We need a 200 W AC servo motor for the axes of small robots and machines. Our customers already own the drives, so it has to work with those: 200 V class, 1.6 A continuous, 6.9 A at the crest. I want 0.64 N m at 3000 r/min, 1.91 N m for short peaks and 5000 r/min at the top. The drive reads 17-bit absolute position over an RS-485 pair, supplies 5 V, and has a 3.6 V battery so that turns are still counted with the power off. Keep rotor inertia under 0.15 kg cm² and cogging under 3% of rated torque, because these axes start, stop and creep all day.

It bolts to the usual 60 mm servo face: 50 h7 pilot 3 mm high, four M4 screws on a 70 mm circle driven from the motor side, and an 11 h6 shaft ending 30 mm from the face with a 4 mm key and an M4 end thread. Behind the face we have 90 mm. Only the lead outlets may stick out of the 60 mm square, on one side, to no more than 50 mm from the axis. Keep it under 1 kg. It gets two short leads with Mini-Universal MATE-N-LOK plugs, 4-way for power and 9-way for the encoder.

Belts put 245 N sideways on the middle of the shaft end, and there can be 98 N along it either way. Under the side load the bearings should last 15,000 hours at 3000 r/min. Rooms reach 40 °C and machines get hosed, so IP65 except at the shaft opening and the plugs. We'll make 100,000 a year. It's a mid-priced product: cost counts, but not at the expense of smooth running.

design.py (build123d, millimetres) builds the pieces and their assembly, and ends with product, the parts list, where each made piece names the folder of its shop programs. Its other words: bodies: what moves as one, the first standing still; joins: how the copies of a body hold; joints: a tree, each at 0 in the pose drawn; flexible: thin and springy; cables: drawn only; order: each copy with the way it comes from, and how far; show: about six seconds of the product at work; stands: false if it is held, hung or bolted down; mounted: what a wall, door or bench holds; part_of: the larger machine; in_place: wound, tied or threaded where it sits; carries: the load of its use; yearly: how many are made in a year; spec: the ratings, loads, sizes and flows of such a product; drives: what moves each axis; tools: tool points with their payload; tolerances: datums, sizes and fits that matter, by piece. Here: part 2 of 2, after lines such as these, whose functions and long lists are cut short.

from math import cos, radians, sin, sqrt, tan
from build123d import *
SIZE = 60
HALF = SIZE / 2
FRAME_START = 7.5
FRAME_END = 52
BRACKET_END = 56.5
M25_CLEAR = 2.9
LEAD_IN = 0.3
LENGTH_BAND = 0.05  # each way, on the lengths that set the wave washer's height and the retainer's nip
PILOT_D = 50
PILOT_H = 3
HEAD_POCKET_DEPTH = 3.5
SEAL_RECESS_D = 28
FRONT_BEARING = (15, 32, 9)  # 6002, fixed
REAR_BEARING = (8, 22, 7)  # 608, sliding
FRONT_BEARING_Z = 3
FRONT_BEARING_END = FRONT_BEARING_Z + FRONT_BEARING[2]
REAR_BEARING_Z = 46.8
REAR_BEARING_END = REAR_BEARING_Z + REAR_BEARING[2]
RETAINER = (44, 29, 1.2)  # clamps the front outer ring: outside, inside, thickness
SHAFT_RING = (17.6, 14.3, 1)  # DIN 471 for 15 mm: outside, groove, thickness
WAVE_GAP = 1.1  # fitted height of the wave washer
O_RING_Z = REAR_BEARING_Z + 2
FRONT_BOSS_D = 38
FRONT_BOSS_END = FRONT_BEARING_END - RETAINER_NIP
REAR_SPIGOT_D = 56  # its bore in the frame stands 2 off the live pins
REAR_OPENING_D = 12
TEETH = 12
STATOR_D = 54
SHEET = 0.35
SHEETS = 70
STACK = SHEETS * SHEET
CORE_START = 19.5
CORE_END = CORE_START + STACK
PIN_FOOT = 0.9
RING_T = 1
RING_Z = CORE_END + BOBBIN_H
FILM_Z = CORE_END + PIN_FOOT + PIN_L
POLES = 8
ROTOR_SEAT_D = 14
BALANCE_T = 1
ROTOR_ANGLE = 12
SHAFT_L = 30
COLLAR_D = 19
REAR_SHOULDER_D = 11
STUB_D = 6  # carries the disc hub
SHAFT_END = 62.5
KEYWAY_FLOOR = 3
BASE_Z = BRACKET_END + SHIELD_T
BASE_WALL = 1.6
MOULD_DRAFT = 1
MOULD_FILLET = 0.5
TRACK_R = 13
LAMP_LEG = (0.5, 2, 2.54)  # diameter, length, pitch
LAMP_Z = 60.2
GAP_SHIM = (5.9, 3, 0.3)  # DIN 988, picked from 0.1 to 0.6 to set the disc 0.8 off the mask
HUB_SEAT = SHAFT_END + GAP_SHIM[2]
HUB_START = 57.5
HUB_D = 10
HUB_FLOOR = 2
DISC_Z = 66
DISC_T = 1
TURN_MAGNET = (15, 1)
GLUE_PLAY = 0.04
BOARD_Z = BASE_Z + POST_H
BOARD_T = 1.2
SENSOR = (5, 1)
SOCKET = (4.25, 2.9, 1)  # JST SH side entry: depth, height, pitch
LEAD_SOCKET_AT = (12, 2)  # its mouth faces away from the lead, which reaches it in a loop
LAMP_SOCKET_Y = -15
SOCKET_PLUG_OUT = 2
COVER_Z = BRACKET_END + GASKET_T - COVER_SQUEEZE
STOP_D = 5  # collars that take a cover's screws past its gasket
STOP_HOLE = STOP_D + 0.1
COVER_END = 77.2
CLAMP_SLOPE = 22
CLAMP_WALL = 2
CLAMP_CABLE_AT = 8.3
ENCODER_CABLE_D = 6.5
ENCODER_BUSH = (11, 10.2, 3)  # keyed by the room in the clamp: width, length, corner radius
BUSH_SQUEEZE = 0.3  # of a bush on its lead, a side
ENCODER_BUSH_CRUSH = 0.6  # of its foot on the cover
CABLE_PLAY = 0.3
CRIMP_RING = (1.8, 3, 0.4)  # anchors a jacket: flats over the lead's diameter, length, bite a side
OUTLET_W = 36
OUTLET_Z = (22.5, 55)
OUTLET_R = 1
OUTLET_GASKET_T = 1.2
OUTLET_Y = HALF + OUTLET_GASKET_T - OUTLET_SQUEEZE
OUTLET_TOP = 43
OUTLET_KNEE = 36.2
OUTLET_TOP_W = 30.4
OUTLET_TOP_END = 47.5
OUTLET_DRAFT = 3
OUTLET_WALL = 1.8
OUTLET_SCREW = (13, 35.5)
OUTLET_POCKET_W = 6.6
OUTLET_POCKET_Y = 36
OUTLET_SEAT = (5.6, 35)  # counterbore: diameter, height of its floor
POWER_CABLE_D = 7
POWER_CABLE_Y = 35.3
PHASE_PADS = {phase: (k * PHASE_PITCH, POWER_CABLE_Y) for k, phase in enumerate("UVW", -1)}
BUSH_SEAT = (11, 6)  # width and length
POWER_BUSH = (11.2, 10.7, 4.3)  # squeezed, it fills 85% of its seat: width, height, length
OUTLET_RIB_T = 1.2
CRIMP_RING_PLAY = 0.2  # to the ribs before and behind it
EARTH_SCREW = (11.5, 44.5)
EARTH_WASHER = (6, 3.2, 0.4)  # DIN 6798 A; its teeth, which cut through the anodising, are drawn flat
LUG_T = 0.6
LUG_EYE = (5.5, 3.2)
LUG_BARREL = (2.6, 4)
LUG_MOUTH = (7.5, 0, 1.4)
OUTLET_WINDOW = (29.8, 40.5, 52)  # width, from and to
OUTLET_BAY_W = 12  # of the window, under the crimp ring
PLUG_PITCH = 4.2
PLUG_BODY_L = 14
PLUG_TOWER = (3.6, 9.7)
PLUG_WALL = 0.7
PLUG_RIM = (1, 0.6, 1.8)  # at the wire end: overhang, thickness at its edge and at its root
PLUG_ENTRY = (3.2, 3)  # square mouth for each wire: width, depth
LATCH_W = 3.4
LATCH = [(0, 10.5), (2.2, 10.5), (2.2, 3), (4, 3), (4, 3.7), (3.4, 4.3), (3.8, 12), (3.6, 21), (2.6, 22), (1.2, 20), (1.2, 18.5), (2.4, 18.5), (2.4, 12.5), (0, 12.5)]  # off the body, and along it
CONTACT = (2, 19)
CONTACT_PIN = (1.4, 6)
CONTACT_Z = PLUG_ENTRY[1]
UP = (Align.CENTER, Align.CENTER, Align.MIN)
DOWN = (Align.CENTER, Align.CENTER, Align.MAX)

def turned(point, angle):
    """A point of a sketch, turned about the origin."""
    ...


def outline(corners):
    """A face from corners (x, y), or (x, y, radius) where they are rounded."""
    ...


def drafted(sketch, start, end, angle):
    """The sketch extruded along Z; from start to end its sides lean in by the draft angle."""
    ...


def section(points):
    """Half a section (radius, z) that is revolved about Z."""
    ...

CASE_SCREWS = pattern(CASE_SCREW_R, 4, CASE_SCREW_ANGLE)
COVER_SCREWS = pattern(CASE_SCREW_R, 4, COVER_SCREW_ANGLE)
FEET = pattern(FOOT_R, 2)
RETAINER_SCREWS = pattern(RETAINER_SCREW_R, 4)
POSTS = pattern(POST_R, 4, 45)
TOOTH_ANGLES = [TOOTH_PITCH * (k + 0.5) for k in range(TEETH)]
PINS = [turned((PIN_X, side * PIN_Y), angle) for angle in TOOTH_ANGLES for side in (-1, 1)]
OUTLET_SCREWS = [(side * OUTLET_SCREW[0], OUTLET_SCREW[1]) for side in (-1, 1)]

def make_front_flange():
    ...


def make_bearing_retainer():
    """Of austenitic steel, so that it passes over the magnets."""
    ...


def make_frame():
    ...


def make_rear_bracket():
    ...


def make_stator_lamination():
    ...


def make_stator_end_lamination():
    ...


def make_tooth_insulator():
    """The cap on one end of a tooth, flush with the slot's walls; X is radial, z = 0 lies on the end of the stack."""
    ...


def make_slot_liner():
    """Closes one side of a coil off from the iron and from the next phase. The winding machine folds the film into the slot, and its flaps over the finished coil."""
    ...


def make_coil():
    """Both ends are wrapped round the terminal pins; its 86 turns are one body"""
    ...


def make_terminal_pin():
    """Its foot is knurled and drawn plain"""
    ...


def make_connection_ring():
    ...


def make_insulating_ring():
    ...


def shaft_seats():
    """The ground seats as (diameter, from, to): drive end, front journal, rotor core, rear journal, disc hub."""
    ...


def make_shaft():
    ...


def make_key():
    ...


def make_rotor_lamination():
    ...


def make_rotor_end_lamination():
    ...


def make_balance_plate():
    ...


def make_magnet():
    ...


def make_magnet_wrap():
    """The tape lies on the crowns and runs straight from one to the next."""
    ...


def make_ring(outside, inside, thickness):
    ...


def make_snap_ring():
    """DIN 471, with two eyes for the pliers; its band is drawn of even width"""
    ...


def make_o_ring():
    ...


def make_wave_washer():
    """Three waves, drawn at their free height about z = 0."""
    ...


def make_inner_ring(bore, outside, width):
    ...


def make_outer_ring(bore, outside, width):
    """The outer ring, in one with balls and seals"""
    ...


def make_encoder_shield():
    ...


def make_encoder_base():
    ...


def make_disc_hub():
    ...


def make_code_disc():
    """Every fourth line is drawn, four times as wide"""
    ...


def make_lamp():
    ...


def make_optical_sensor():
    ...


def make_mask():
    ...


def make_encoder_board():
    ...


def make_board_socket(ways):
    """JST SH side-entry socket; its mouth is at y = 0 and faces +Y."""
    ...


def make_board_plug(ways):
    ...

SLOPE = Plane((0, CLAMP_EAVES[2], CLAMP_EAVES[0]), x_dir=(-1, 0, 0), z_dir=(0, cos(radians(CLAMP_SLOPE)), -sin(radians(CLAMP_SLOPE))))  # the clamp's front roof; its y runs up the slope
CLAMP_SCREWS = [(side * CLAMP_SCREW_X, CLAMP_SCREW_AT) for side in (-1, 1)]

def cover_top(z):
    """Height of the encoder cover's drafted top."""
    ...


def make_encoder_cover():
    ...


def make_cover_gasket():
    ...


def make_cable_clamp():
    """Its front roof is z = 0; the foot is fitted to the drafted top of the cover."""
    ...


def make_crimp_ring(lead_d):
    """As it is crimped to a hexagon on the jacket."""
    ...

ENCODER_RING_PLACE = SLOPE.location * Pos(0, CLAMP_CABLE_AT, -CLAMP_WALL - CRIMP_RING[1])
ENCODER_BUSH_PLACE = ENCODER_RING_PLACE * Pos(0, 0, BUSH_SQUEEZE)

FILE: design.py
def make_encoder_bush():
    """Its head is at z = 0; its foot is cut to the slant of the cover."""
    head = ENCODER_BUSH_PLACE.position
    slant = CLAMP_SLOPE + MOULD_DRAFT
    length = (head.Y - cover_top(head.Z) + ENCODER_BUSH_CRUSH) * cos(radians(MOULD_DRAFT)) / cos(radians(slant))
    with BuildPart() as bush:
        with BuildSketch():
            RectangleRounded(*ENCODER_BUSH)
        extrude(amount=-2 * length)
        split(bisect_by=Plane((0, 0, -length), z_dir=(0, sin(radians(slant)), cos(radians(slant)))))
        Hole(ENCODER_CABLE_D / 2 - BUSH_SQUEEZE)
    return bush.part


# ---------------------------------------------------------------- power outlet
# These pieces lie on the frame: their z is up, their y is the motor's Z.

OUTLET_L = OUTLET_Z[1] - OUTLET_Z[0]
OUTLET_MID = sum(OUTLET_Z) / 2
OUTLET_H = OUTLET_TOP - OUTLET_Y
BUSH_START = OUTLET_Z[0] + OUTLET_WALL + 0.6
POWER_RING_Z = BUSH_START + BUSH_SEAT[1] + OUTLET_RIB_T + CRIMP_RING_PLAY
BACK_RIB_Z = POWER_RING_Z + CRIMP_RING[1] + CRIMP_RING_PLAY
POWER_JACKET_END = BACK_RIB_Z + OUTLET_RIB_T + 0.8


def outlet_body(inset):
    """The outlet cover as a solid, so far inside its outer faces."""
    knee, top = OUTLET_KNEE - OUTLET_Y - inset / 3, OUTLET_H - inset
    half, top_half = OUTLET_W / 2 - inset, OUTLET_TOP_W / 2 - inset * 0.7
    front, rear, top_rear = OUTLET_Z[0] + inset, OUTLET_Z[1] - inset, OUTLET_TOP_END - inset * 0.4
    shoulder = knee * tan(radians(OUTLET_DRAFT))
    with BuildPart() as body:
        add(drafted(outline([(-half, front), (half, front), (half, rear, OUTLET_R), (-half, rear, OUTLET_R)]), 0, top, OUTLET_DRAFT))
        for side in (-1, 1):
            slope = (half - shoulder - top_half) / (top - knee)
            extrude(section([(side * (half - shoulder + slope), knee - 1), (side * top_half, top), (side * (half + 2), top)]), amount=SIZE, both=True, mode=Mode.SUBTRACT)
        slope = (rear - shoulder - top_rear) / (top - knee)
        extrude(Plane.YZ * outline([(rear - shoulder + slope, knee - 1), (top_rear, top), (rear + 2, top)]), amount=SIZE, both=True, mode=Mode.SUBTRACT)
    return body.part


def cable_arch(start, length, d):
    """An arch over the power lead, open downward."""
    centre = POWER_CABLE_Y - OUTLET_Y
    flare = centre * tan(radians(MOULD_DRAFT))
    with BuildPart() as arch:
        with BuildSketch(Plane.XZ.offset(-start)):
            with Locations((0, centre)):
                Circle(d / 2)
            add(outline([(-d / 2 - flare, 0), (d / 2 + flare, 0), (d / 2, centre), (-d / 2, centre)]))
        extrude(amount=-length)
    return arch.part


def screw_pockets(width):
    """Two slots that open toward the sides of the outlet cover."""
    with BuildSketch(mode=Mode.PRIVATE) as pockets:
        for x, y in OUTLET_SCREWS:
            SlotCenterPoint((1.5 * x, y), (x, y), width)
    return pockets.sketch


def outlet_hollow():
    """The room in the outlet cover, round the screw bosses and the seats of bush and crimp ring."""
    width, length = BUSH_SEAT
    boss = OUTLET_POCKET_W / 2 + 1.4
    with BuildPart() as hollow:
        add(outlet_body(OUTLET_WALL))
        fillet(hollow.edges().group_by(Axis.Z)[-1], MOULD_FILLET)
        add(drafted(screw_pockets(2 * boss), OUTLET_H, 0, MOULD_DRAFT), mode=Mode.SUBTRACT)
        # Three ribs hold the bush against the front wall; a fourth, from boss to boss, shuts the crimp ring in behind them
        lean = OUTLET_H * tan(radians(MOULD_DRAFT / 2))
        with BuildSketch(mode=Mode.PRIVATE) as ribs:
            with Locations((0, OUTLET_Z[0] + 1)):
                Rectangle(width + 2 * (OUTLET_RIB_T + lean), BUSH_START + length + OUTLET_RIB_T + lean - OUTLET_Z[0] - 1, align=(Align.CENTER, Align.MIN))
            with Locations((0, BACK_RIB_Z + OUTLET_RIB_T / 2)):
                Rectangle(2 * OUTLET_SCREW[0], OUTLET_RIB_T + 2 * lean)
        add(drafted(ribs.sketch, OUTLET_H, 0, MOULD_DRAFT / 2), mode=Mode.SUBTRACT)
        with BuildSketch():
            with Locations((0, BUSH_START + length / 2)):
                Rectangle(width, length)
        extrude(amount=OUTLET_H - OUTLET_WALL, taper=MOULD_DRAFT / 2)
        add(cable_arch(OUTLET_Z[0] - 1, POWER_JACKET_END - OUTLET_Z[0] + 1, POWER_CABLE_D + 2 * CABLE_PLAY))
    return hollow.part


def make_outlet_cover():
    floor = OUTLET_POCKET_Y - OUTLET_Y
    with BuildPart() as cover:
        add(outlet_body(0))
        fillet(cover.faces().sort_by(Axis.Y)[0].edges().sort_by(Axis.Z)[1:], OUTLET_R)
        add(outlet_hollow(), mode=Mode.SUBTRACT)
        add(drafted(screw_pockets(OUTLET_POCKET_W), OUTLET_H, floor, MOULD_DRAFT), mode=Mode.SUBTRACT)
        with Locations(*OUTLET_SCREWS):
            Cylinder(STOP_D / 2, OUTLET_Y - HALF, align=DOWN)
        with Locations(*[(x, y, floor) for x, y in OUTLET_SCREWS]):
            CounterBoreHole(M25_CLEAR / 2, OUTLET_SEAT[0] / 2, OUTLET_POCKET_Y - OUTLET_SEAT[1], depth=OUTLET_POCKET_Y - HALF)
    return cover.part


def window_corners():
    """The window of the outlet gasket, with a bay under the crimp ring."""
    width, start, end = OUTLET_WINDOW
    side = [(OUTLET_BAY_W / 2, POWER_RING_Z - CRIMP_RING_PLAY, 1), (OUTLET_BAY_W / 2, start, 2), (width / 2, start, 2), (width / 2, end, 2)]
    return side + [(-x, y, radius) for x, y, radius in side[::-1]]


def make_outlet_gasket():
    with BuildPart() as gasket:
        with BuildSketch():
            with Locations((0, OUTLET_MID)):
                RectangleRounded(OUTLET_W, OUTLET_L, OUTLET_R)
            add(outline(window_corners()), mode=Mode.SUBTRACT)
            with Locations(*OUTLET_SCREWS):
                Circle(STOP_HOLE / 2, mode=Mode.SUBTRACT)
        extrude(amount=OUTLET_GASKET_T)
    return gasket.part


def make_power_bush():
    """Its z runs along the lead; the cover squeezes it onto the gasket."""
    width, height, length = POWER_BUSH
    with BuildPart() as bush:
        with BuildSketch():
            with Locations((0, OUTLET_Y - POWER_CABLE_Y)):
                RectangleRounded(width, height, 0.5, align=(Align.CENTER, Align.MIN))
            Circle(POWER_CABLE_D / 2 - BUSH_SQUEEZE, mode=Mode.SUBTRACT)
        extrude(amount=length)
    return bush.part


def make_earth_lug():
    """Ring terminal for M3; its barrel points along +X."""
    with BuildPart() as lug:
        Cylinder(LUG_EYE[0] / 2, LUG_T, align=UP)
        Box(LUG_MOUTH[0], LUG_BARREL[0] - 0.2, LUG_T, align=(Align.MIN, Align.CENTER, Align.MIN))
        with Locations(LUG_MOUTH):
            Cylinder(LUG_BARREL[0] / 2, LUG_BARREL[1], rotation=(0, 90, 0), align=DOWN)
        Hole(LUG_EYE[1] / 2)
    return lug.part


# ---------------------------------------------------------------- plugs and screws

def plug_ways(rows):
    """The cavities by circuit number: seen from the towers with the latch up, 1 is at the top left, and they count row by row."""
    return [((i - (rows - 1) / 2) * PLUG_PITCH, ((rows - 1) / 2 - j) * PLUG_PITCH) for j in range(rows) for i in range(rows)]


def make_plug(rows):
    """The wires enter at z = 0, the towers point along +Z, the latch is on +Y; the towers' key chamfers are left out"""
    side, (tower, tower_l) = rows * PLUG_PITCH + 2 * PLUG_WALL, PLUG_TOWER
    rim = [(side / 2 + PLUG_RIM[0], 0), (side / 2 + PLUG_RIM[0], PLUG_RIM[1]), (side / 2, PLUG_RIM[2])]
    with BuildPart() as plug:
        Box(side, side, PLUG_BODY_L, align=UP)
        extrude(Plane.YZ * outline(rim + [(-y, z) for y, z in rim[::-1]]), amount=side / 2, both=True)
        with BuildSketch(Plane.XY.offset(PLUG_BODY_L)):
            with Locations(*plug_ways(rows)):
                RectangleRounded(tower, tower, 0.6)
        extrude(amount=tower_l)
        chamfer(plug.edges().group_by(Axis.Z)[-1], LEAD_IN)
        extrude(Plane.YZ * outline([(side / 2 + out, z) for out, z in LATCH]), amount=LATCH_W / 2, both=True)
        with Locations(*plug_ways(rows)):
            Box(PLUG_ENTRY[0], *PLUG_ENTRY, align=UP, mode=Mode.SUBTRACT)
            Hole(CONTACT[0] / 2)
    return plug.part


def make_contact():
    with BuildPart() as contact:
        Cylinder(CONTACT[0] / 2, CONTACT[1] - CONTACT_PIN[1], align=UP)
        Cylinder(CONTACT_PIN[0] / 2, CONTACT[1], align=UP)
        fillet(contact.edges().sort_by(Axis.Z)[-1], 0.5)
    return contact.part


def make_cap_screw(d, length):
    """ISO 4762."""
    head, key = {2.5: (4.5, 2), 3: (5.5, 2.5)}[d]
    with BuildPart() as screw:
        Cylinder(head / 2, d, align=UP)
        Cylinder(d / 2, length, align=DOWN)
        ends = screw.edges().filter_by(GeomType.CIRCLE).sort_by(Axis.Z)
        chamfer([ends[0], ends[-1]], 0.1 * d)
        with BuildSketch(Plane.XY.offset(d)):
            RegularPolygon(key / 2, 6, major_radius=False)
        extrude(amount=-0.55 * d, mode=Mode.SUBTRACT)
    return screw.part


def make_button_screw(length):
    """ISO 7380, M2.5."""
    d, head, high, rim, flat, key = 2.5, 4.7, 1.4, 0.2, 1.9, 1.5
    with BuildPart() as screw:
        with BuildSketch(Plane.XZ):
            with BuildLine():
                Polyline((flat / 2, high), (0, high), (0, -length), (d / 2 - LEAD_IN, -length), (d / 2, LEAD_IN - length), (d / 2, 0), (head / 2, 0), (head / 2, rim))
                RadiusArc((head / 2, rim), (flat / 2, high), -0.6 * head)
            make_face()
        revolve(axis=Axis.Z)
        with BuildSketch(Plane.XY.offset(high)):
            RegularPolygon(key / 2, 6, major_radius=False)
        extrude(amount=-0.65 * high, mode=Mode.SUBTRACT)
    return screw.part


def make_pan_screw(d, length):
    """ISO 7045, or with d = 2.2 a thread-forming screw for plastics."""
    head, high = {2.2: (4.2, 1.8), 2.5: (5, 2.1), 3: (5.6, 2.4)}[d]
    tip = (0.38 * d, 0.12 * d)
    with BuildPart() as screw:
        revolve(section([(0, -length), (tip[0], -length), (d / 2, tip[1] - length), (d / 2, 0), (head / 2, 0), (head / 2, high, 0.55 * high), (0, high)]), Axis.Z)
        for angle in (0, 90):
            extrude(Rot(0, 0, angle) * section([(-0.27 * head, high), (-0.1 * head, 0.3 * high), (0.1 * head, 0.3 * high), (0.27 * head, high)]), amount=0.06 * head, both=True, mode=Mode.SUBTRACT)
    return screw.part


# ---------------------------------------------------------------- places

MOTOR = Plane((0, 0, HALF), x_dir=(-1, 0, 0), z_dir=(0, 1, 0)).location
ROTOR = MOTOR * Rot(0, 0, ROTOR_ANGLE)
ON_TOP = MOTOR * Plane((0, 0, 0), x_dir=(-1, 0, 0), z_dir=(0, 1, 0)).location  # its y is the motor's Z, its z the motor's Y
FLIP = Rot(180, 0, 0)
ENCODER_PLUG = Plane((42.3, 86.6, 24.2), x_dir=(0.94, -0.22, -0.2), z_dir=(0.33, 0.54, 0.77)).location
POWER_PLUG = Plane((34.5, 107, 16.5), x_dir=(1, 0, 0), z_dir=(0, 0.52, 0.85)).location
LEAD_SOCKET = MOTOR * Pos(*LEAD_SOCKET_AT, BOARD_Z + BOARD_T) * Rot(0, 0, 180)
LAMP_SOCKET = MOTOR * Pos(0, LAMP_SOCKET_Y, BOARD_Z + BOARD_T) * Rot(0, 0, 180)
LUG = ON_TOP * Pos(-EARTH_SCREW[0], EARTH_SCREW[1], HALF + EARTH_WASHER[2])
ENCODER_WAYS = [plug_ways(3)[k] for k in (0, 1, 2, 3, 4, 6, 7)]

if __name__ == "__main__":
    stator_lamination, insulator, coil, pin = make_stator_lamination(), make_tooth_insulator(), make_coil(), make_terminal_pin()
    rotor_lamination, balance_plate, magnet, contact = make_rotor_lamination(), make_balance_plate(), make_magnet(), make_contact()
    stator_end_lamination, liner, retainer_screw = make_stator_end_lamination(), make_slot_liner(), make_button_screw(6)
    case_screw, cover_screw, outlet_screw, base_screw = make_cap_screw(3, 10), make_pan_screw(3, 25), make_pan_screw(2.5, 8), make_pan_screw(2.5, 6)
    board_screw, clamp_screw = make_pan_screw(2.2, 6), make_pan_screw(2.2, 14)
    teeth = [MOTOR * Rot(0, 0, angle) for angle in TOOTH_ANGLES]
    assembly = Compound(children=[
        MOTOR * Pos(0, 0, FRAME_START) * make_frame(),  # Frame-1
        MOTOR * make_front_flange(),  # Front flange-1
        MOTOR * Pos(0, 0, FRAME_END) * make_rear_bracket(),  # Rear bracket-1
        *[MOTOR * Pos(x, y, HEAD_POCKET_DEPTH) * FLIP * case_screw for x, y in CASE_SCREWS],  # Case screw
        *[MOTOR * Pos(x, y, BRACKET_END) * case_screw for x, y in CASE_SCREWS],  # Case screw
        *[tooth * Pos(0, 0, CORE_START + k * SHEET) * stator_lamination for tooth in teeth for k in range(SHEETS - 1)],  # Stator lamination
        *[tooth * Pos(0, 0, CORE_END - SHEET) * stator_end_lamination for tooth in teeth],  # Stator end lamination
        *[tooth * Pos(0, 0, CORE_START) * FLIP * insulator for tooth in teeth],  # Tooth insulator
        *[tooth * Pos(0, 0, CORE_END) * insulator for tooth in teeth],  # Tooth insulator
        *[tooth * Location((0, 0, CORE_START + STACK / 2), (flip, 0, 0)) * liner for tooth in teeth for flip in (0, 180)],  # Slot liner
        *[tooth * Pos(0, 0, CORE_START + STACK / 2) * coil for tooth in teeth],  # Coil
        *[MOTOR * Pos(x, y, CORE_END + PIN_FOOT) * pin for x, y in PINS],  # Terminal pin
        MOTOR * Pos(0, 0, RING_Z) * make_connection_ring(),  # Connection ring-1
        MOTOR * Pos(0, 0, FILM_Z) * make_insulating_ring(),  # Insulating ring-1
        ROTOR * make_shaft(),  # Shaft-1
        ROTOR * Pos(0, KEYWAY_FLOOR, -SHAFT_L) * make_key(),  # Key-1
        *[ROTOR * Pos(0, 0, z) * balance_plate for z in (CORE_START - BALANCE_T, CORE_END)],  # Balance plate
        *[ROTOR * Pos(0, 0, CORE_START + k * SHEET) * rotor_lamination for k in range(SHEETS - 1)],  # Rotor lamination
        ROTOR * Pos(0, 0, CORE_END - SHEET) * make_rotor_end_lamination(),  # Rotor end lamination-1
        *[ROTOR * Location((0, 0, CORE_START), (0, 0, 360 * k / POLES)) * magnet for k in range(POLES)],  # Magnet
        ROTOR * Pos(0, 0, CORE_START) * make_magnet_wrap(),  # Magnet wrap-1
        ROTOR * Pos(0, 0, FRONT_BEARING_Z) * make_inner_ring(*FRONT_BEARING),  # Front bearing inner ring-1
        MOTOR * Pos(0, 0, FRONT_BEARING_Z) * make_outer_ring(*FRONT_BEARING),  # Front bearing outer ring-1
        ROTOR * Pos(0, 0, REAR_BEARING_Z) * make_inner_ring(*REAR_BEARING),  # Rear bearing inner ring-1
        MOTOR * Pos(0, 0, REAR_BEARING_Z) * make_outer_ring(*REAR_BEARING),  # Rear bearing outer ring-1
        ROTOR * Pos(0, 0, FRONT_BEARING_Z - SHAFT_RING[2]) * make_snap_ring(),  # Shaft snap ring-1
        MOTOR * Pos(0, 0, FRONT_BEARING_END) * make_bearing_retainer(),  # Bearing retainer-1
        *[MOTOR * Pos(x, y, FRONT_BEARING_END + RETAINER[2]) * retainer_screw for x, y in RETAINER_SCREWS],  # Retainer screw
        MOTOR * Pos(0, 0, O_RING_Z) * make_o_ring(),  # Bearing O-ring-1
        MOTOR * Pos(0, 0, REAR_BEARING_END + WAVE_GAP / 2) * make_wave_washer(),  # Wave washer-1
        MOTOR * Pos(0, 0, BRACKET_END) * make_encoder_shield(),  # Encoder shield-1
        MOTOR * Pos(0, 0, BASE_Z) * make_encoder_base(),  # Encoder base-1
        *[MOTOR * Pos(x, y, BASE_Z + BASE_WALL) * base_screw for x, y in FEET],  # Base screw
        MOTOR * Pos(0, -TRACK_R, LAMP_Z) * make_lamp(),  # Encoder lamp-1
        ROTOR * Pos(0, 0, SHAFT_END) * make_ring(*GAP_SHIM),  # Gap shim-1
        ROTOR * Pos(0, 0, HUB_START) * make_disc_hub(),  # Disc hub-1
        ROTOR * Pos(0, 0, HUB_SEAT + HUB_FLOOR) * make_cap_screw(2.5, 8),  # Hub screw-1
        ROTOR * Pos(0, 0, DISC_Z) * make_code_disc(),  # Code disc-1
        ROTOR * Pos(0, 0, DISC_Z + DISC_T) * make_ring(TURN_MAGNET[0], HUB_D + GLUE_PLAY, TURN_MAGNET[1]),  # Turn magnet-1
        MOTOR * Pos(0, 0, BOARD_Z) * make_encoder_board(),  # Encoder board-1
        MOTOR * Pos(0, -TRACK_R, BOARD_Z) * make_optical_sensor(),  # Optical sensor-1
        MOTOR * Pos(0, -TRACK_R, BOARD_Z - SENSOR[1]) * make_mask(),  # Fixed mask-1
        *[MOTOR * Pos(x, y, BOARD_Z + BOARD_T) * board_screw for x, y in POSTS],  # Board screw
        LEAD_SOCKET * make_board_socket(7),  # Lead socket-1
        LEAD_SOCKET * make_board_plug(7),  # Lead plug-1
        LAMP_SOCKET * make_board_socket(2),  # Lamp socket-1
        LAMP_SOCKET * make_board_plug(2),  # Lamp plug-1
        MOTOR * Pos(0, 0, BRACKET_END) * make_cover_gasket(),  # Cover gasket-1
        MOTOR * Pos(0, 0, COVER_Z) * make_encoder_cover(),  # Encoder cover-1
        *[MOTOR * Pos(x, y, COVER_END) * cover_screw for x, y in COVER_SCREWS],  # Cover screw
        MOTOR * ENCODER_BUSH_PLACE * make_encoder_bush(),  # Encoder bush-1
        MOTOR * ENCODER_RING_PLACE * make_crimp_ring(ENCODER_CABLE_D),  # Encoder crimp ring-1
        MOTOR * SLOPE.location * make_cable_clamp(),  # Cable clamp-1
        *[MOTOR * SLOPE.location * Pos(x, y) * clamp_screw for x, y in CLAMP_SCREWS],  # Clamp screw
        LUG * FLIP * make_ring(*EARTH_WASHER),  # Earth washer-1
        LUG * make_earth_lug(),  # Earth lug-1
        LUG * Pos(0, 0, LUG_T) * make_pan_screw(3, 5),  # Earth screw-1
        ON_TOP * Pos(0, 0, HALF) * make_outlet_gasket(),  # Outlet gasket-1
        MOTOR * Pos(0, POWER_CABLE_Y, BUSH_START + (BUSH_SEAT[1] - POWER_BUSH[2]) / 2) * make_power_bush(),  # Power bush-1
        MOTOR * Pos(0, POWER_CABLE_Y, POWER_RING_Z) * make_crimp_ring(POWER_CABLE_D),  # Power crimp ring-1
        ON_TOP * Pos(0, 0, OUTLET_Y) * make_outlet_cover(),  # Outlet cover-1
        *[ON_TOP * Pos(x, y, OUTLET_SEAT[1]) * outlet_screw for x, y in OUTLET_SCREWS],  # Outlet screw
        POWER_PLUG * make_plug(2),  # Power plug-1
        ENCODER_PLUG * make_plug(3),  # Encoder plug-1
        *[POWER_PLUG * Pos(x, y, CONTACT_Z) * contact for x, y in plug_ways(2)],  # Contact
        *[ENCODER_PLUG * Pos(x, y, CONTACT_Z) * contact for x, y in ENCODER_WAYS],  # Contact
    ])

# ---------------------------------------------------------------- leads

def cable(d, finish, stations):
    """A cable through stations, each a point and the way that it runs there."""
    return {"d": d, "finish": finish, "through": [["stator", [round(v, 2) for v in point], [round(v, 3) for v in way.normalized()]] for point, way in stations]}


def lead(d, finish, points, start=None, end=None, gripped=False):
    """A cable through points; it leaves and arrives along start and end. Where it is gripped, its first stretch stays straight."""
    points = [Vector(point) for point in points]
    ways = [(b - a) / (b - a).length ** 2 for a, b in zip(points, points[1:])]
    ways = [Vector(start or ways[0]), *(a + b for a, b in zip(ways, ways[1:])), Vector(end or ways[-1])]
    if gripped:
        ways[1] = ways[0]
    return cable(d, finish, zip(points, ways))


def at(place, x=0, y=0, z=0):
    return (place * Pos(x, y, z)).position


def along(place, x=0, y=0, z=0):
    return at(place, x, y, z) - at(place)


def station(place, point, way):
    return at(place, *point), along(place, *way)


UPWARD, DOWNWARD, FORWARD = (0, 0, 1), (0, 0, -1), (0, -1, 0)
ENCODER_EXIT = MOTOR * SLOPE.location * Pos(0, CLAMP_CABLE_AT)
ENCODER_JACKET_END = -12.5  # inside the encoder cover
POWER_RUN = [(4.5, 11.7, 64.2), (12.5, 2.6, 64.3), (22, -4.8, 63.7), (31.5, -10, 62.5), (41, -14, 59.5), (49, -17, 54.7), (56.5, -18.3, 47), (61.2, -16.5, 38), (62.3, -11.3, 27),
             (58.5, -3.6, 17), (51.5, 6, 10.8), (45.8, 17, 8), (42.9, 31, 7), (41.9, 43, 7)]
POWER_SLEEVE = [(41.9, 43, 7), (39.5, 62, 6), (38.2, 72, 5.5)]
ENCODER_RUN = [(-0.6, 62, 72.8), (-2, 55.3, 75.5), (-3.9, 46.5, 76.4), (-5.6, 35, 76.8), (-6.2, 21.5, 76.1), (-4.2, 8, 70.6), (-0.5, -0.5, 65.8), (5, -7, 63), (11.5, -11.3, 60.7), (19, -14.7, 58.5), (28.5, -17.9, 55.3), (37, -19.3, 49.3),
               (43, -19, 40.3), (46, -16.6, 30.3), (45.4, -12.8, 20.5), (42, -7, 14), (37.5, 1, 11), (34.8, 12, 11), (35, 27, 13), (36, 42, 15)]
ENCODER_SLEEVE = [(36, 42, 15), (37, 59, 16), (38, 69, 16.5)]
POWER_CORES = {"U": "#c8285a plastic", "V": "white plastic", "W": "black plastic", "earth": "#3c9a50 plastic"}
ENCODER_CORES = {"BAT+": "#c02820 plastic", "BAT-": "#e08a8a plastic", "shield": "black plastic", "PS": "#40a8d8 plastic", "/PS": "#7a3c8c plastic", "5 V": "white plastic", "0 V": "black plastic"}
POWER_CORE_D = 1.6
POWER_COPPER_D = 0.9
ENCODER_CORE_D = 0.8
POWER_BUNDLE = [(-1, 1), (1, 1), (-1, -1), (1, -1)]
JACKET_CORES = {"U": (-1.7, 0), "V": (0, -1.2), "W": (1.7, 0), "earth": (0, 1.7)}  # where they leave the jacket in the outlet cover
EARTH_LOOP = [((-6.8, 30.9, 41.4), (-1, 0, 0)), ((-11.9, 36.2, 44.4), (0.2, 1, 0.5)), ((-5.3, 40.2, 46.4), (1, -0.2, -0.1))]  # 30 of slack, so that earth is the last core to part
ENCODER_BUNDLE = [(-1.2, 1), (0, 1.4), (1.2, 1), (-1.4, -0.2), (0, 0), (-0.8, -1.2), (0.6, -1.3)]


def sleeve(points, d):
    """Heat-shrink over the end of a jacket, stepping down onto the cores."""
    way = Vector(points[2]) - Vector(points[0])
    return [lead(d + 1.2, "black rubber", points[:2], way, way), lead(d - 0.6, "black rubber", points[1:], way, way)]


def loose_cores(colours, d, sleeve_end, bundle, plug, ways):
    return [lead(d, colour, [Vector(sleeve_end) + Vector(x, 0, -y), at(plug, *way, CONTACT_Z)], (0, 1, 0), along(plug, z=1)) for colour, (x, y), way in zip(colours.values(), bundle, ways)]


def jacket_end(core):
    x, y = JACKET_CORES[core]
    return at(MOTOR, x, POWER_CABLE_Y + y, POWER_JACKET_END)


def service_loop(way):
    """A core from the board plug, round over the board, to the jacket; it lets the cover be lifted and laid aside."""
    across, high = way - 4, BOARD_Z + BOARD_T + SOCKET[1] / 2
    plug_x, jacket_x, mouth = LEAD_SOCKET_AT[0] + across * SOCKET[2], -across * ENCODER_CORE_D, LEAD_SOCKET_AT[1] - SOCKET_PLUG_OUT
    turn = [((plug_x, mouth, high), (0, -1, 0)), (((plug_x + jacket_x) / 2, mouth - (plug_x - jacket_x) / 2, high + 1), (-1, 0, 0.2)), ((jacket_x, mouth, high + 2), (0, 1, 0.1)),
            ((jacket_x, HALF / 2, high + 2.3), (0, 1, 0))]
    return [*[station(MOTOR, *stop) for stop in turn], station(ENCODER_EXIT, (-jacket_x, 0, ENCODER_JACKET_END), (0, 0, 1))]


CABLES = [
    lead(POWER_CABLE_D, "black rubber", [at(MOTOR, 0, POWER_CABLE_Y, POWER_JACKET_END), at(MOTOR, 0, POWER_CABLE_Y, BUSH_START), *POWER_RUN], FORWARD, gripped=True),
    lead(ENCODER_CABLE_D, "black rubber", [at(ENCODER_EXIT, z=ENCODER_JACKET_END), at(ENCODER_EXIT, z=-CLAMP_WALL), *ENCODER_RUN], along(ENCODER_EXIT, z=1), gripped=True),
    *sleeve(POWER_SLEEVE, POWER_CABLE_D),
    *sleeve(ENCODER_SLEEVE, ENCODER_CABLE_D),
    *loose_cores(POWER_CORES, POWER_CORE_D, POWER_SLEEVE[-1], POWER_BUNDLE, POWER_PLUG, plug_ways(2)),
    *loose_cores(ENCODER_CORES, ENCODER_CORE_D, ENCODER_SLEEVE[-1], ENCODER_BUNDLE, ENCODER_PLUG, ENCODER_WAYS),
    *[lead(POWER_CORE_D, POWER_CORES[phase], [at(MOTOR, *pad, RING_Z), jacket_end(phase)], FORWARD, FORWARD) for phase, pad in PHASE_PADS.items()],
    *[lead(POWER_COPPER_D, "tin", [at(MOTOR, *pad, RING_Z), at(MOTOR, *pad, RING_Z + RING_T + 0.5)]) for pad in PHASE_PADS.values()],  # stripped ends, soldered into the tongue
    cable(POWER_CORE_D, POWER_CORES["earth"], [station(LUG, LUG_MOUTH, (1, 0, 0)), *[station(MOTOR, *stop) for stop in EARTH_LOOP], (jacket_end("earth"), Vector(FORWARD))]),
    *[cable(ENCODER_CORE_D, colour, service_loop(way)) for way, colour in enumerate(ENCODER_CORES.values(), 1)],
    *[lead(0.7, colour, [at(MOTOR, side * LAMP_LEG[2] / 2, -TRACK_R, LAMP_Z - LAMP_LEG[1]), at(MOTOR, side, -21, LAMP_Z - LAMP_LEG[1]), at(MOTOR, side / 2, -25, BOARD_Z - 4), at(MOTOR, side / 2, -22, BOARD_Z + BOARD_T + SOCKET[1] / 2),
                         at(LAMP_SOCKET, -side / 2, SOCKET_PLUG_OUT, SOCKET[1] / 2)], DOWNWARD, UPWARD) for side, colour in ((-1, "#c02820 plastic"), (1, "black plastic"))],
]


# ---------------------------------------------------------------- product

def copies(name, count, first=1):
    return [f"{name}-{k}" for k in range(first, first + count)]


BACK, FRONT, TOP = [0, 1, 0], [0, -1, 0], [0, 0, 1]
SLANT = list(along(ENCODER_EXIT, z=1))
TOOTH_SHEETS = [[*copies("Stator lamination", SHEETS - 1, 1 + t * (SHEETS - 1)), f"Stator end lamination-{t + 1}"] for t in range(TEETH)]
ROTOR_SHEETS = [*copies("Rotor lamination", SHEETS - 1), "Rotor end lamination-1"]


def put(names, way, travel):
    return {"put": [names] if isinstance(names, str) else names, "from": way, "travel": travel}


def stack_steps(sheets):
    """The die does this: each stroke presses a sheet onto the last, and a stack leaves it as one."""
    return [{"put": sheets[:1]}, *[put(sheet, BACK, 2) for sheet in sheets[1:]]]


def stack_joins(sheets):
    return [[a, b, "press"] for a, b in zip(sheets, sheets[1:])]


def tooth_steps(t):
    liners = [put(name, list(along(MOTOR, *turned((0, side), TOOTH_ANGLES[t]))), 8) for name, side in zip(copies("Slot liner", 2, 2 * t + 1), (1, -1))]
    return [*stack_steps(TOOTH_SHEETS[t]), put(f"Tooth insulator-{t + 1}", FRONT, 5), put(f"Tooth insulator-{t + 1 + TEETH}", BACK, 5),
            put(copies("Terminal pin", 2, 2 * t + 1), BACK, 6), *liners, {"put": [f"Coil-{t + 1}"], "in_place": "wound"}]


def tooth_joins(t):
    sheets, front, rear, coil = TOOTH_SHEETS[t], f"Tooth insulator-{t + 1}", f"Tooth insulator-{t + 1 + TEETH}", f"Coil-{t + 1}"
    joins = stack_joins(sheets)
    joins += [[sheets[SHEETS // 2], TOOTH_SHEETS[t - 1][SHEETS // 2], "weld"]]
    # Impregnating resin soaks the whole wound tooth
    joins += [[front, sheets[0], "glue"], [rear, sheets[-1], "glue"], [coil, rear, "glue"], *[[liner, coil, "glue"] for liner in copies("Slot liner", 2, 2 * t + 1)]]
    for pin in copies("Terminal pin", 2, 2 * t + 1):
        joins += [[pin, rear, "press"], [pin, coil, "solder"], [pin, "Connection ring-1", "solder"]]
    return joins


def fit(d, z, size):
    """The band of a diameter about a piece's Z axis: an ISO class, or its limits from the size as drawn."""
    return {"at": [0, 0, z], "d": d, "size": size}


def held(outside, inside, z):
    """A ring-shaped face whose place along Z is held closely."""
    return {"at": [*turned(((outside + inside) / 4, 0), 45), z], "place": LENGTH_BAND}


def shaft_tolerances():
    """Drive end h6, both journals k5, the hub's stub p5; all from the front journal and its collar."""
    end, front, _, rear, stub = ((d, (start + stop) / 2) for d, start, stop in shaft_seats())
    return {"datums": [[front[0] / 2, 0, front[1]], [(COLLAR_D + FRONT_BEARING[0]) / 4, 0, FRONT_BEARING_END]],
            "features": [fit(*end, "h6"), fit(*front, [-0.003, 0.005]), fit(*rear, "js5"), fit(*stub, [-0.003, 0.002]), held(REAR_SHOULDER_D, REAR_BEARING[0], REAR_BEARING_Z)]}


TOLERANCES = {
    "Shaft": shaft_tolerances(),
    "Front flange": {"features": [fit(PILOT_D, -PILOT_H / 2, "h7"), held(FRONT_BEARING[1], SEAL_RECESS_D, FRONT_BEARING_Z), held(FRONT_BOSS_D, FRONT_BEARING[1], FRONT_BOSS_END)]},
    "Frame": {"features": [fit(STATOR_D, CORE_START + STACK / 2 - FRAME_START, "JS6"), held(SIZE, REAR_SPIGOT_D, FRAME_END - FRAME_START)]},
    "Rear bracket": {"features": [held(SIZE, REAR_SPIGOT_D, 0), held(REAR_BEARING[1], REAR_OPENING_D, REAR_BEARING_END + WAVE_GAP - FRAME_END)]},
    "Disc hub": {"features": [fit(STUB_D, (HUB_SEAT - HUB_START) / 2, "H7")]},
    **{name: {"features": [fit(ROTOR_SEAT_D, SHEET / 2, "JS10")]} for name in ("Rotor lamination", "Rotor end lamination", "Balance plate")},
}
BLACK = "#2b2d2e plastic"
product = {
    "name": "200 W AC servo motor, 60 mm flange, 17-bit encoder",
    "yearly": 100000,
    "pieces": {
        "Frame": {"folder": "frame", "material": "aluminium 6063-T6", "finish": "anodised aluminium"},
        "Front flange": {"folder": "front_flange", "material": "aluminium A380", "finish": "aluminium"},
        "Rear bracket": {"folder": "rear_bracket", "material": "aluminium A380", "finish": "aluminium"},
        "Shaft": {"folder": "shaft", "material": "alloy steel 42CrMo4", "finish": "steel"},
        "Stator lamination": {"folder": "stator_lamination", "material": "electrical steel M270-35A", "finish": "steel"},
        "Stator end lamination": {"folder": "stator_end_lamination", "material": "electrical steel M270-35A", "finish": "steel"},
        "Tooth insulator": {"folder": "tooth_insulator", "material": "PBT-GF30 V0", "finish": "#e6dcb9 plastic"},
        "Connection ring": {"folder": "connection_ring", "material": "FR4", "finish": "green plastic"},
        "Insulating ring": {"folder": "insulating_ring", "material": "PET", "finish": "white plastic"},
        "Rotor lamination": {"folder": "rotor_lamination", "material": "electrical steel M270-35A", "finish": "steel"},
        "Rotor end lamination": {"folder": "rotor_end_lamination", "material": "electrical steel M270-35A", "finish": "steel"},
        "Bearing retainer": {"folder": "bearing_retainer", "material": "stainless steel 304", "finish": "steel"},
        "Balance plate": {"folder": "balance_plate", "material": "brass C260", "finish": "brass"},
        "Encoder shield": {"folder": "encoder_shield", "material": "galvanised steel DX51D", "finish": "zinc steel"},
        "Encoder base": {"folder": "encoder_base", "material": "PPS-GF40", "finish": "black plastic"},
        "Disc hub": {"folder": "disc_hub", "material": "aluminium 6061-T6", "finish": "aluminium"},
        "Encoder board": {"folder": "encoder_board", "material": "FR4", "finish": "green plastic"},
        "Cover gasket": {"folder": "cover_gasket", "material": "rubber NBR", "finish": "black rubber"},
        "Encoder cover": {"folder": "encoder_cover", "material": "PBT-GF30 V0", "finish": BLACK},
        "Encoder bush": {"folder": "encoder_bush", "material": "rubber NBR", "finish": "black rubber"},
        "Cable clamp": {"folder": "cable_clamp", "material": "PBT-GF30 V0", "finish": BLACK},
        "Outlet gasket": {"folder": "outlet_gasket", "material": "silicone", "finish": "#dcd8c8 rubber"},
        "Power bush": {"folder": "power_bush", "material": "rubber NBR", "finish": "black rubber"},
        "Outlet cover": {"folder": "outlet_cover", "material": "PBT-GF30 V0", "finish": BLACK},
        "Coil": {"bought": "enamelled copper wire 0.4 mm, grade 2, class F, 86 turns", "material": "copper", "finish": "copper", "grams": 7.2},
        "Slot liner": {"bought": "slot insulation film NMN 0.2 mm, class F, from a reel 30.5 wide", "material": "aramid and PET laminate", "finish": "white plastic", "grams": 0.17},
        "Terminal pin": {"bought": "tinned brass terminal pin 1 x 5, with knurled foot and collar", "material": "brass", "finish": "tin", "grams": 0.04},
        "Magnet": {"bought": "NdFeB N42SH bread-loaf magnet 8 x 3.2 x 24.5, crown R7, nickel plated", "material": "sintered NdFeB", "finish": "nickel", "grams": 4.1},
        "Magnet wrap": {"bought": "epoxy glass banding tape 0.2 mm", "material": "glass fibre tape", "finish": "#d9cf9f plastic", "grams": 0.8},
        "Key": {"bought": "parallel key ISO 773 B 4 x 4 x 18", "material": "steel C45", "finish": "steel", "grams": 2.2},
        # Both bearings are sealed and have C3 clearance
        "Front bearing inner ring": {"bought": "BEARING 6002", "grams": 9},
        "Front bearing outer ring": {"bought": "BEARING 6002", "grams": 21},
        "Rear bearing inner ring": {"bought": "BEARING 608", "grams": 3.5},
        "Rear bearing outer ring": {"bought": "BEARING 608", "grams": 8.5},
        "Shaft snap ring": {"bought": "retaining ring DIN 471 15 x 1", "material": "spring steel", "finish": "blackened steel", "grams": 0.6, "flexible": True},
        "Bearing O-ring": {"bought": "ORING 21.5x1"},
        "Wave washer": {"bought": "wave spring washer for a 22 mm bearing, 1.6 high, 60 N at 1.1", "material": "spring steel", "finish": "blackened steel", "grams": 0.4, "flexible": True},
        "Gap shim": {"bought": "shim ring DIN 988 3 x 6 x 0.3", "material": "steel", "finish": "steel", "grams": 0.05},
        "Code disc": {"bought": "chrome-on-glass nonius code disc 31 x 10.4 x 1, 256, 255 and 240 lines", "material": "glass", "finish": "clear", "grams": 1.7},
        "Turn magnet": {"bought": "bonded NdFeB ring magnet 15 x 10 x 1, two poles on its face", "material": "bonded NdFeB", "finish": "dark grey plastic", "grams": 0.6},
        "Encoder lamp": {"bought": "infrared LED 850 nm, TO-46 with collimating lens, 1.5 V 20 mA", "material": "steel", "finish": "nickel", "grams": 0.3},
        "Optical sensor": {"bought": "three-track photodiode array with amplifiers, optical QFN 5 x 5, 3.3 V", "material": "epoxy", "finish": "black plastic", "grams": 0.1},
        "Fixed mask": {"bought": "chrome-on-glass reticle 5 x 5 x 0.5", "material": "glass", "finish": "clear", "grams": 0.03},
        "Lead socket": {"bought": "JST SM07B-SRSS-TB socket, 7 ways, 1 A", "material": "PA6", "finish": "#e6e0c8 plastic", "grams": 0.15},
        "Lead plug": {"bought": "JST SHR-07V-S plug with contacts, 7 ways, 1 A", "material": "PBT", "finish": "white plastic", "grams": 0.1},
        "Lamp socket": {"bought": "JST SM02B-SRSS-TB socket, 2 ways, 1 A", "material": "PA6", "finish": "#e6e0c8 plastic", "grams": 0.06},
        "Lamp plug": {"bought": "JST SHR-02V-S plug with contacts, 2 ways, 1 A", "material": "PBT", "finish": "white plastic", "grams": 0.04},
        "Earth washer": {"bought": "serrated lock washer DIN 6798 A 3.2", "material": "spring steel", "finish": "zinc steel", "grams": 0.05},
        "Earth lug": {"bought": "ring terminal M3 for 0.5 mm2", "material": "copper", "finish": "tin", "grams": 0.3},
        "Power crimp ring": {"bought": "crimp ferrule for a 7 mm cable, 3 long", "material": "copper", "finish": "tin", "grams": 1},
        "Encoder crimp ring": {"bought": "crimp ferrule for a 6.5 mm cable, 3 long", "material": "copper", "finish": "tin", "grams": 0.9},
        "Power plug": {"bought": "Mini-Universal MATE-N-LOK plug 172167-1, 4 ways, 600 V 9 A", "material": "PA6", "finish": "#dcdcb4 plastic", "grams": 1.4},
        "Encoder plug": {"bought": "Mini-Universal MATE-N-LOK plug 172169-1, 9 ways", "material": "PA6", "finish": "#dcdcb4 plastic", "grams": 2.8},
        "Contact": {"bought": "Mini-Universal MATE-N-LOK crimp pin", "material": "brass", "finish": "tin", "grams": 0.2},
        "Case screw": {"bought": "ISO4762 M3x10", "finish": "blackened steel"},
        "Retainer screw": {"bought": "ISO7380 M2.5x6", "finish": "blackened steel"},
        "Hub screw": {"bought": "ISO4762 M2.5x8", "finish": "blackened steel"},
        "Cover screw": {"bought": "ISO7045 M3x25", "finish": "blackened steel"},
        "Outlet screw": {"bought": "ISO7045 M2.5x8", "finish": "blackened steel"},
        "Earth screw": {"bought": "ISO7045 M3x5"},
        "Base screw": {"bought": "ISO7045 M2.5x6"},
        "Board screw": {"bought": "TAPPING 2.2x6"},
        "Clamp screw": {"bought": "TAPPING 2.2x14", "finish": "blackened steel"},
    },
    "bodies": {
        "stator": ["Frame-1"],
        "rotor": ["Shaft-1", "Key-1", *copies("Balance plate", 2), *ROTOR_SHEETS, *copies("Magnet", POLES), "Magnet wrap-1", "Front bearing inner ring-1", "Rear bearing inner ring-1",
                  "Shaft snap ring-1", "Gap shim-1", "Disc hub-1", "Hub screw-1", "Code disc-1", "Turn magnet-1"],
    },
    "joins": [
        # Liquid sealant closes both joint faces of the frame, and every machine screw but the earth screw has thread locker; neither is listed
        *[join for t in range(TEETH) for join in tooth_joins(t)],
        [TOOTH_SHEETS[0][SHEETS // 2], "Frame-1", "press"],
        *stack_joins(ROTOR_SHEETS),
        *[[name, "Shaft-1", "press"] for name in ("Key-1", *copies("Balance plate", 2), *ROTOR_SHEETS, "Front bearing inner ring-1", "Rear bearing inner ring-1", "Disc hub-1")],
        *[[name, plate, "glue"] for name in copies("Magnet", POLES) for plate in copies("Balance plate", 2)],
        *[["Magnet wrap-1", name, "glue"] for name in copies("Magnet", POLES)],
        ["Shaft snap ring-1", "Shaft-1", "snap"],
        ["Code disc-1", "Disc hub-1", "glue"],  # elastic, and cured by light once the tracks run true
        ["Turn magnet-1", "Disc hub-1", "glue"],
        ["Encoder lamp-1", "Encoder base-1", "glue"],
        ["Fixed mask-1", "Optical sensor-1", "glue"],
        *[[name, "Encoder board-1", "solder"] for name in ("Optical sensor-1", "Lead socket-1", "Lamp socket-1")],
        *[[f"{name} plug-1", f"{name} socket-1", "press"] for name in ("Lead", "Lamp")],  # a friction lock that is undone by hand
        # Each contact latches in its plug by two lances
        *[[name, "Power plug-1", "press"] for name in copies("Contact", 4)],
        *[[name, "Encoder plug-1", "press"] for name in copies("Contact", 7, 5)],
    ],
    "joints": [{"name": "shaft", "type": "hinge", "on": "stator", "moves": "rotor", "at": [0, 0, HALF], "axis": FRONT}],
    "drives": [{"joint": "shaft", "by": ["Coil-1", "Magnet-1"], "rated": 0.64, "peak": 1.91, "speed": 5000 * 6, "brake": False}],
    "tools": [{"on": "Shaft-1", "at": [0, -SHAFT_L / 2, HALF], "payload_kg": 25}],
    # Supplies, both from the servo drive, which has a cabinet of its own and holds the fuses, the overload trip and the stop circuit:
    #   three phases, 91 V at rated load from a 283 V link, 1.6 A rated, 6.9 A at the crest: power plug, 0.5 mm2 cores U, V, W, tongue of the connection ring, twelve coils in star
    #   protective earth: power plug, green core, lug and serrated washer on the frame, case screws to flange and bracket
    #   5 V, 100 mA, and the 3.6 V battery, 0.03 mA: encoder plug, encoder lead, lead socket, encoder board with optical sensor, interpolator and the turn counter's two TMR latches
    #   position: RS-485 pair PS and /PS in the encoder lead; lamp, 20 mA: driver on the board, lamp socket, two wires
    #   there is no brake, fan or thermal switch
    #   power plug: 1 U, 2 V, 3 W, 4 earth; encoder plug: 1 BAT+, 2 BAT-, 3 shield, 4 PS, 5 /PS, 7 5 V, 8 0 V
    "cables": CABLES,
    "order": [
        # The leads are no steps: each gets its bush, crimp ring and clamp before its plugs, and the phase cores are soldered into the tongue before the outlet cover closes
        *[{"group": f"tooth {t + 1}", "steps": tooth_steps(t)} for t in range(TEETH)],
        {"group": "wound stator", "steps": [{"put": ["@tooth 1"]}, *[put(f"@tooth {t + 1}", BACK, 40) for t in range(1, TEETH)], put("Connection ring-1", BACK, 5)]},
        {"group": "rotor core", "steps": stack_steps(ROTOR_SHEETS)},
        {"group": "rotor", "steps": [
            {"put": ["Shaft-1"]},
            put("Balance plate-1", BACK, 46),
            put("@rotor core", BACK, 45),
            *[put(f"Magnet-{k + 1}", list(along(ROTOR, *turned((1, 0), 360 * k / POLES))), 5) for k in range(POLES)],
            put("Balance plate-2", BACK, 20),
            {"put": ["Magnet wrap-1"], "in_place": "wound"},
            put(["Rear bearing inner ring-1", "Rear bearing outer ring-1"], BACK, 18),
            put(["Front bearing inner ring-1", "Front bearing outer ring-1"], FRONT, 45),
            put("Shaft snap ring-1", FRONT, 35),
            put("Front flange-1", FRONT, 46),
            put("Bearing retainer-1", BACK, 52),
            put(copies("Retainer screw", 4), BACK, 12)]},
        {"group": "encoder base", "steps": [{"put": ["Encoder base-1"]}, put("Encoder lamp-1", FRONT, 12)]},
        # The mask is set under a camera, to the board's two peg holes
        {"group": "board", "steps": [{"put": ["Encoder board-1"]}, put(["Lead socket-1", "Lamp socket-1"], BACK, 5), put("Optical sensor-1", FRONT, 5), put("Fixed mask-1", FRONT, 5)]},
        {"group": "encoder cover", "steps": [{"put": ["Encoder cover-1"]}, put("Cover gasket-1", FRONT, 5), put("Encoder bush-1", SLANT, 10), put("Encoder crimp ring-1", SLANT, 10),
                                             put("Cable clamp-1", SLANT, 15), put(copies("Clamp screw", 2), SLANT, 20)]},
        {"group": "housing", "steps": [
            {"put": ["Frame-1"]},
            put("@wound stator", BACK, 40),
            put("Insulating ring-1", BACK, 5),
            put("Rear bracket-1", BACK, 10),
            put(copies("Case screw", 4, 5), BACK, 12),
            put("Wave washer-1", FRONT, 50),  # it sticks in its seat by a film of grease
            put("Bearing O-ring-1", FRONT, 50)]},
        # The nest holds the shaft by its drive end, with an anvil under the tip: the 0.8 kN that presses the disc hub on passes through neither bearing
        {"put": ["@rotor"]},
        put("@housing", BACK, 60),
        put(copies("Case screw", 4), FRONT, 15),
        put("Outlet gasket-1", TOP, 10),
        put("Earth washer-1", TOP, 5),
        put("Earth lug-1", TOP, 5),
        put("Earth screw-1", TOP, 8),
        put(["Power bush-1", "Power crimp ring-1"], TOP, 10),
        put("Outlet cover-1", TOP, 15),
        put(copies("Outlet screw", 2), TOP, 20),
        put("Encoder shield-1", BACK, 10),
        put("@encoder base", BACK, 12),
        put(copies("Base screw", 2), BACK, 18),
        put("Gap shim-1", BACK, 10),
        put("Disc hub-1", BACK, 15),
        put("Hub screw-1", BACK, 15),
        # The disc is pushed true to 0.003 under a camera while the shaft turns in its own bearings
        put("Code disc-1", BACK, 8),
        put("Turn magnet-1", BACK, 8),
        put("@board", BACK, 5),
        put(copies("Board screw", 4), BACK, 10),
        put(["Lamp plug-1", "Lead plug-1"], list(DOWNWARD), 8),
        put("@encoder cover", BACK, 22),
        put(copies("Cover screw", 4), BACK, 28),
        put("Power plug-1", list(along(POWER_PLUG, z=1)), 20),
        put(copies("Contact", 4), list(along(POWER_PLUG, z=-1)), 23),
        put("Encoder plug-1", list(along(ENCODER_PLUG, z=1)), 20),
        put(copies("Contact", 7, 5), list(along(ENCODER_PLUG, z=-1)), 23),
        # At the test the tracks are trimmed, and the angle at which a direct current holds the rotor is stored as the zero of commutation
        put("Key-1", list(along(ROTOR, y=1)), 8),
    ],
    "show": [{"move": {"shaft": 90}, "seconds": 0.8}, {"move": {"shaft": 180}, "seconds": 0.8}, {"move": {"shaft": -180}, "seconds": 1.2},
             {"move": {"shaft": 1080}, "seconds": 2, "steady": True}, {"move": {"shaft": 0}, "seconds": 1.6}],
    "tolerances": TOLERANCES,
    "carries": [{"on": ["Shaft-1"], "newtons": 245}],
    "stands": False,
    "mounted": ["Front flange-1"],
    "part_of": "servo axis of a robot or machine",
    "spec": {
        "grams": 820,  # with its leads, about 30
        "mates": [["Front flange-1", "PCD 70"], ["Shaft-1", "M4"]],
        "volts": 200,  # the class of the drive that feeds it
        "watts": 200,
        "ip": 65,  # but for the shaft opening and the plugs
        "loads": [{"on": "Shaft-1", "newtons": 245, "way": [0, 0, -1], "at": [0, -SHAFT_L / 2, HALF]}, {"on": "Shaft-1", "newtons": 98, "way": BACK, "at": [0, -SHAFT_L, HALF]},
                  {"joint": "shaft", "newton_metres": 1.91}],
    },
}
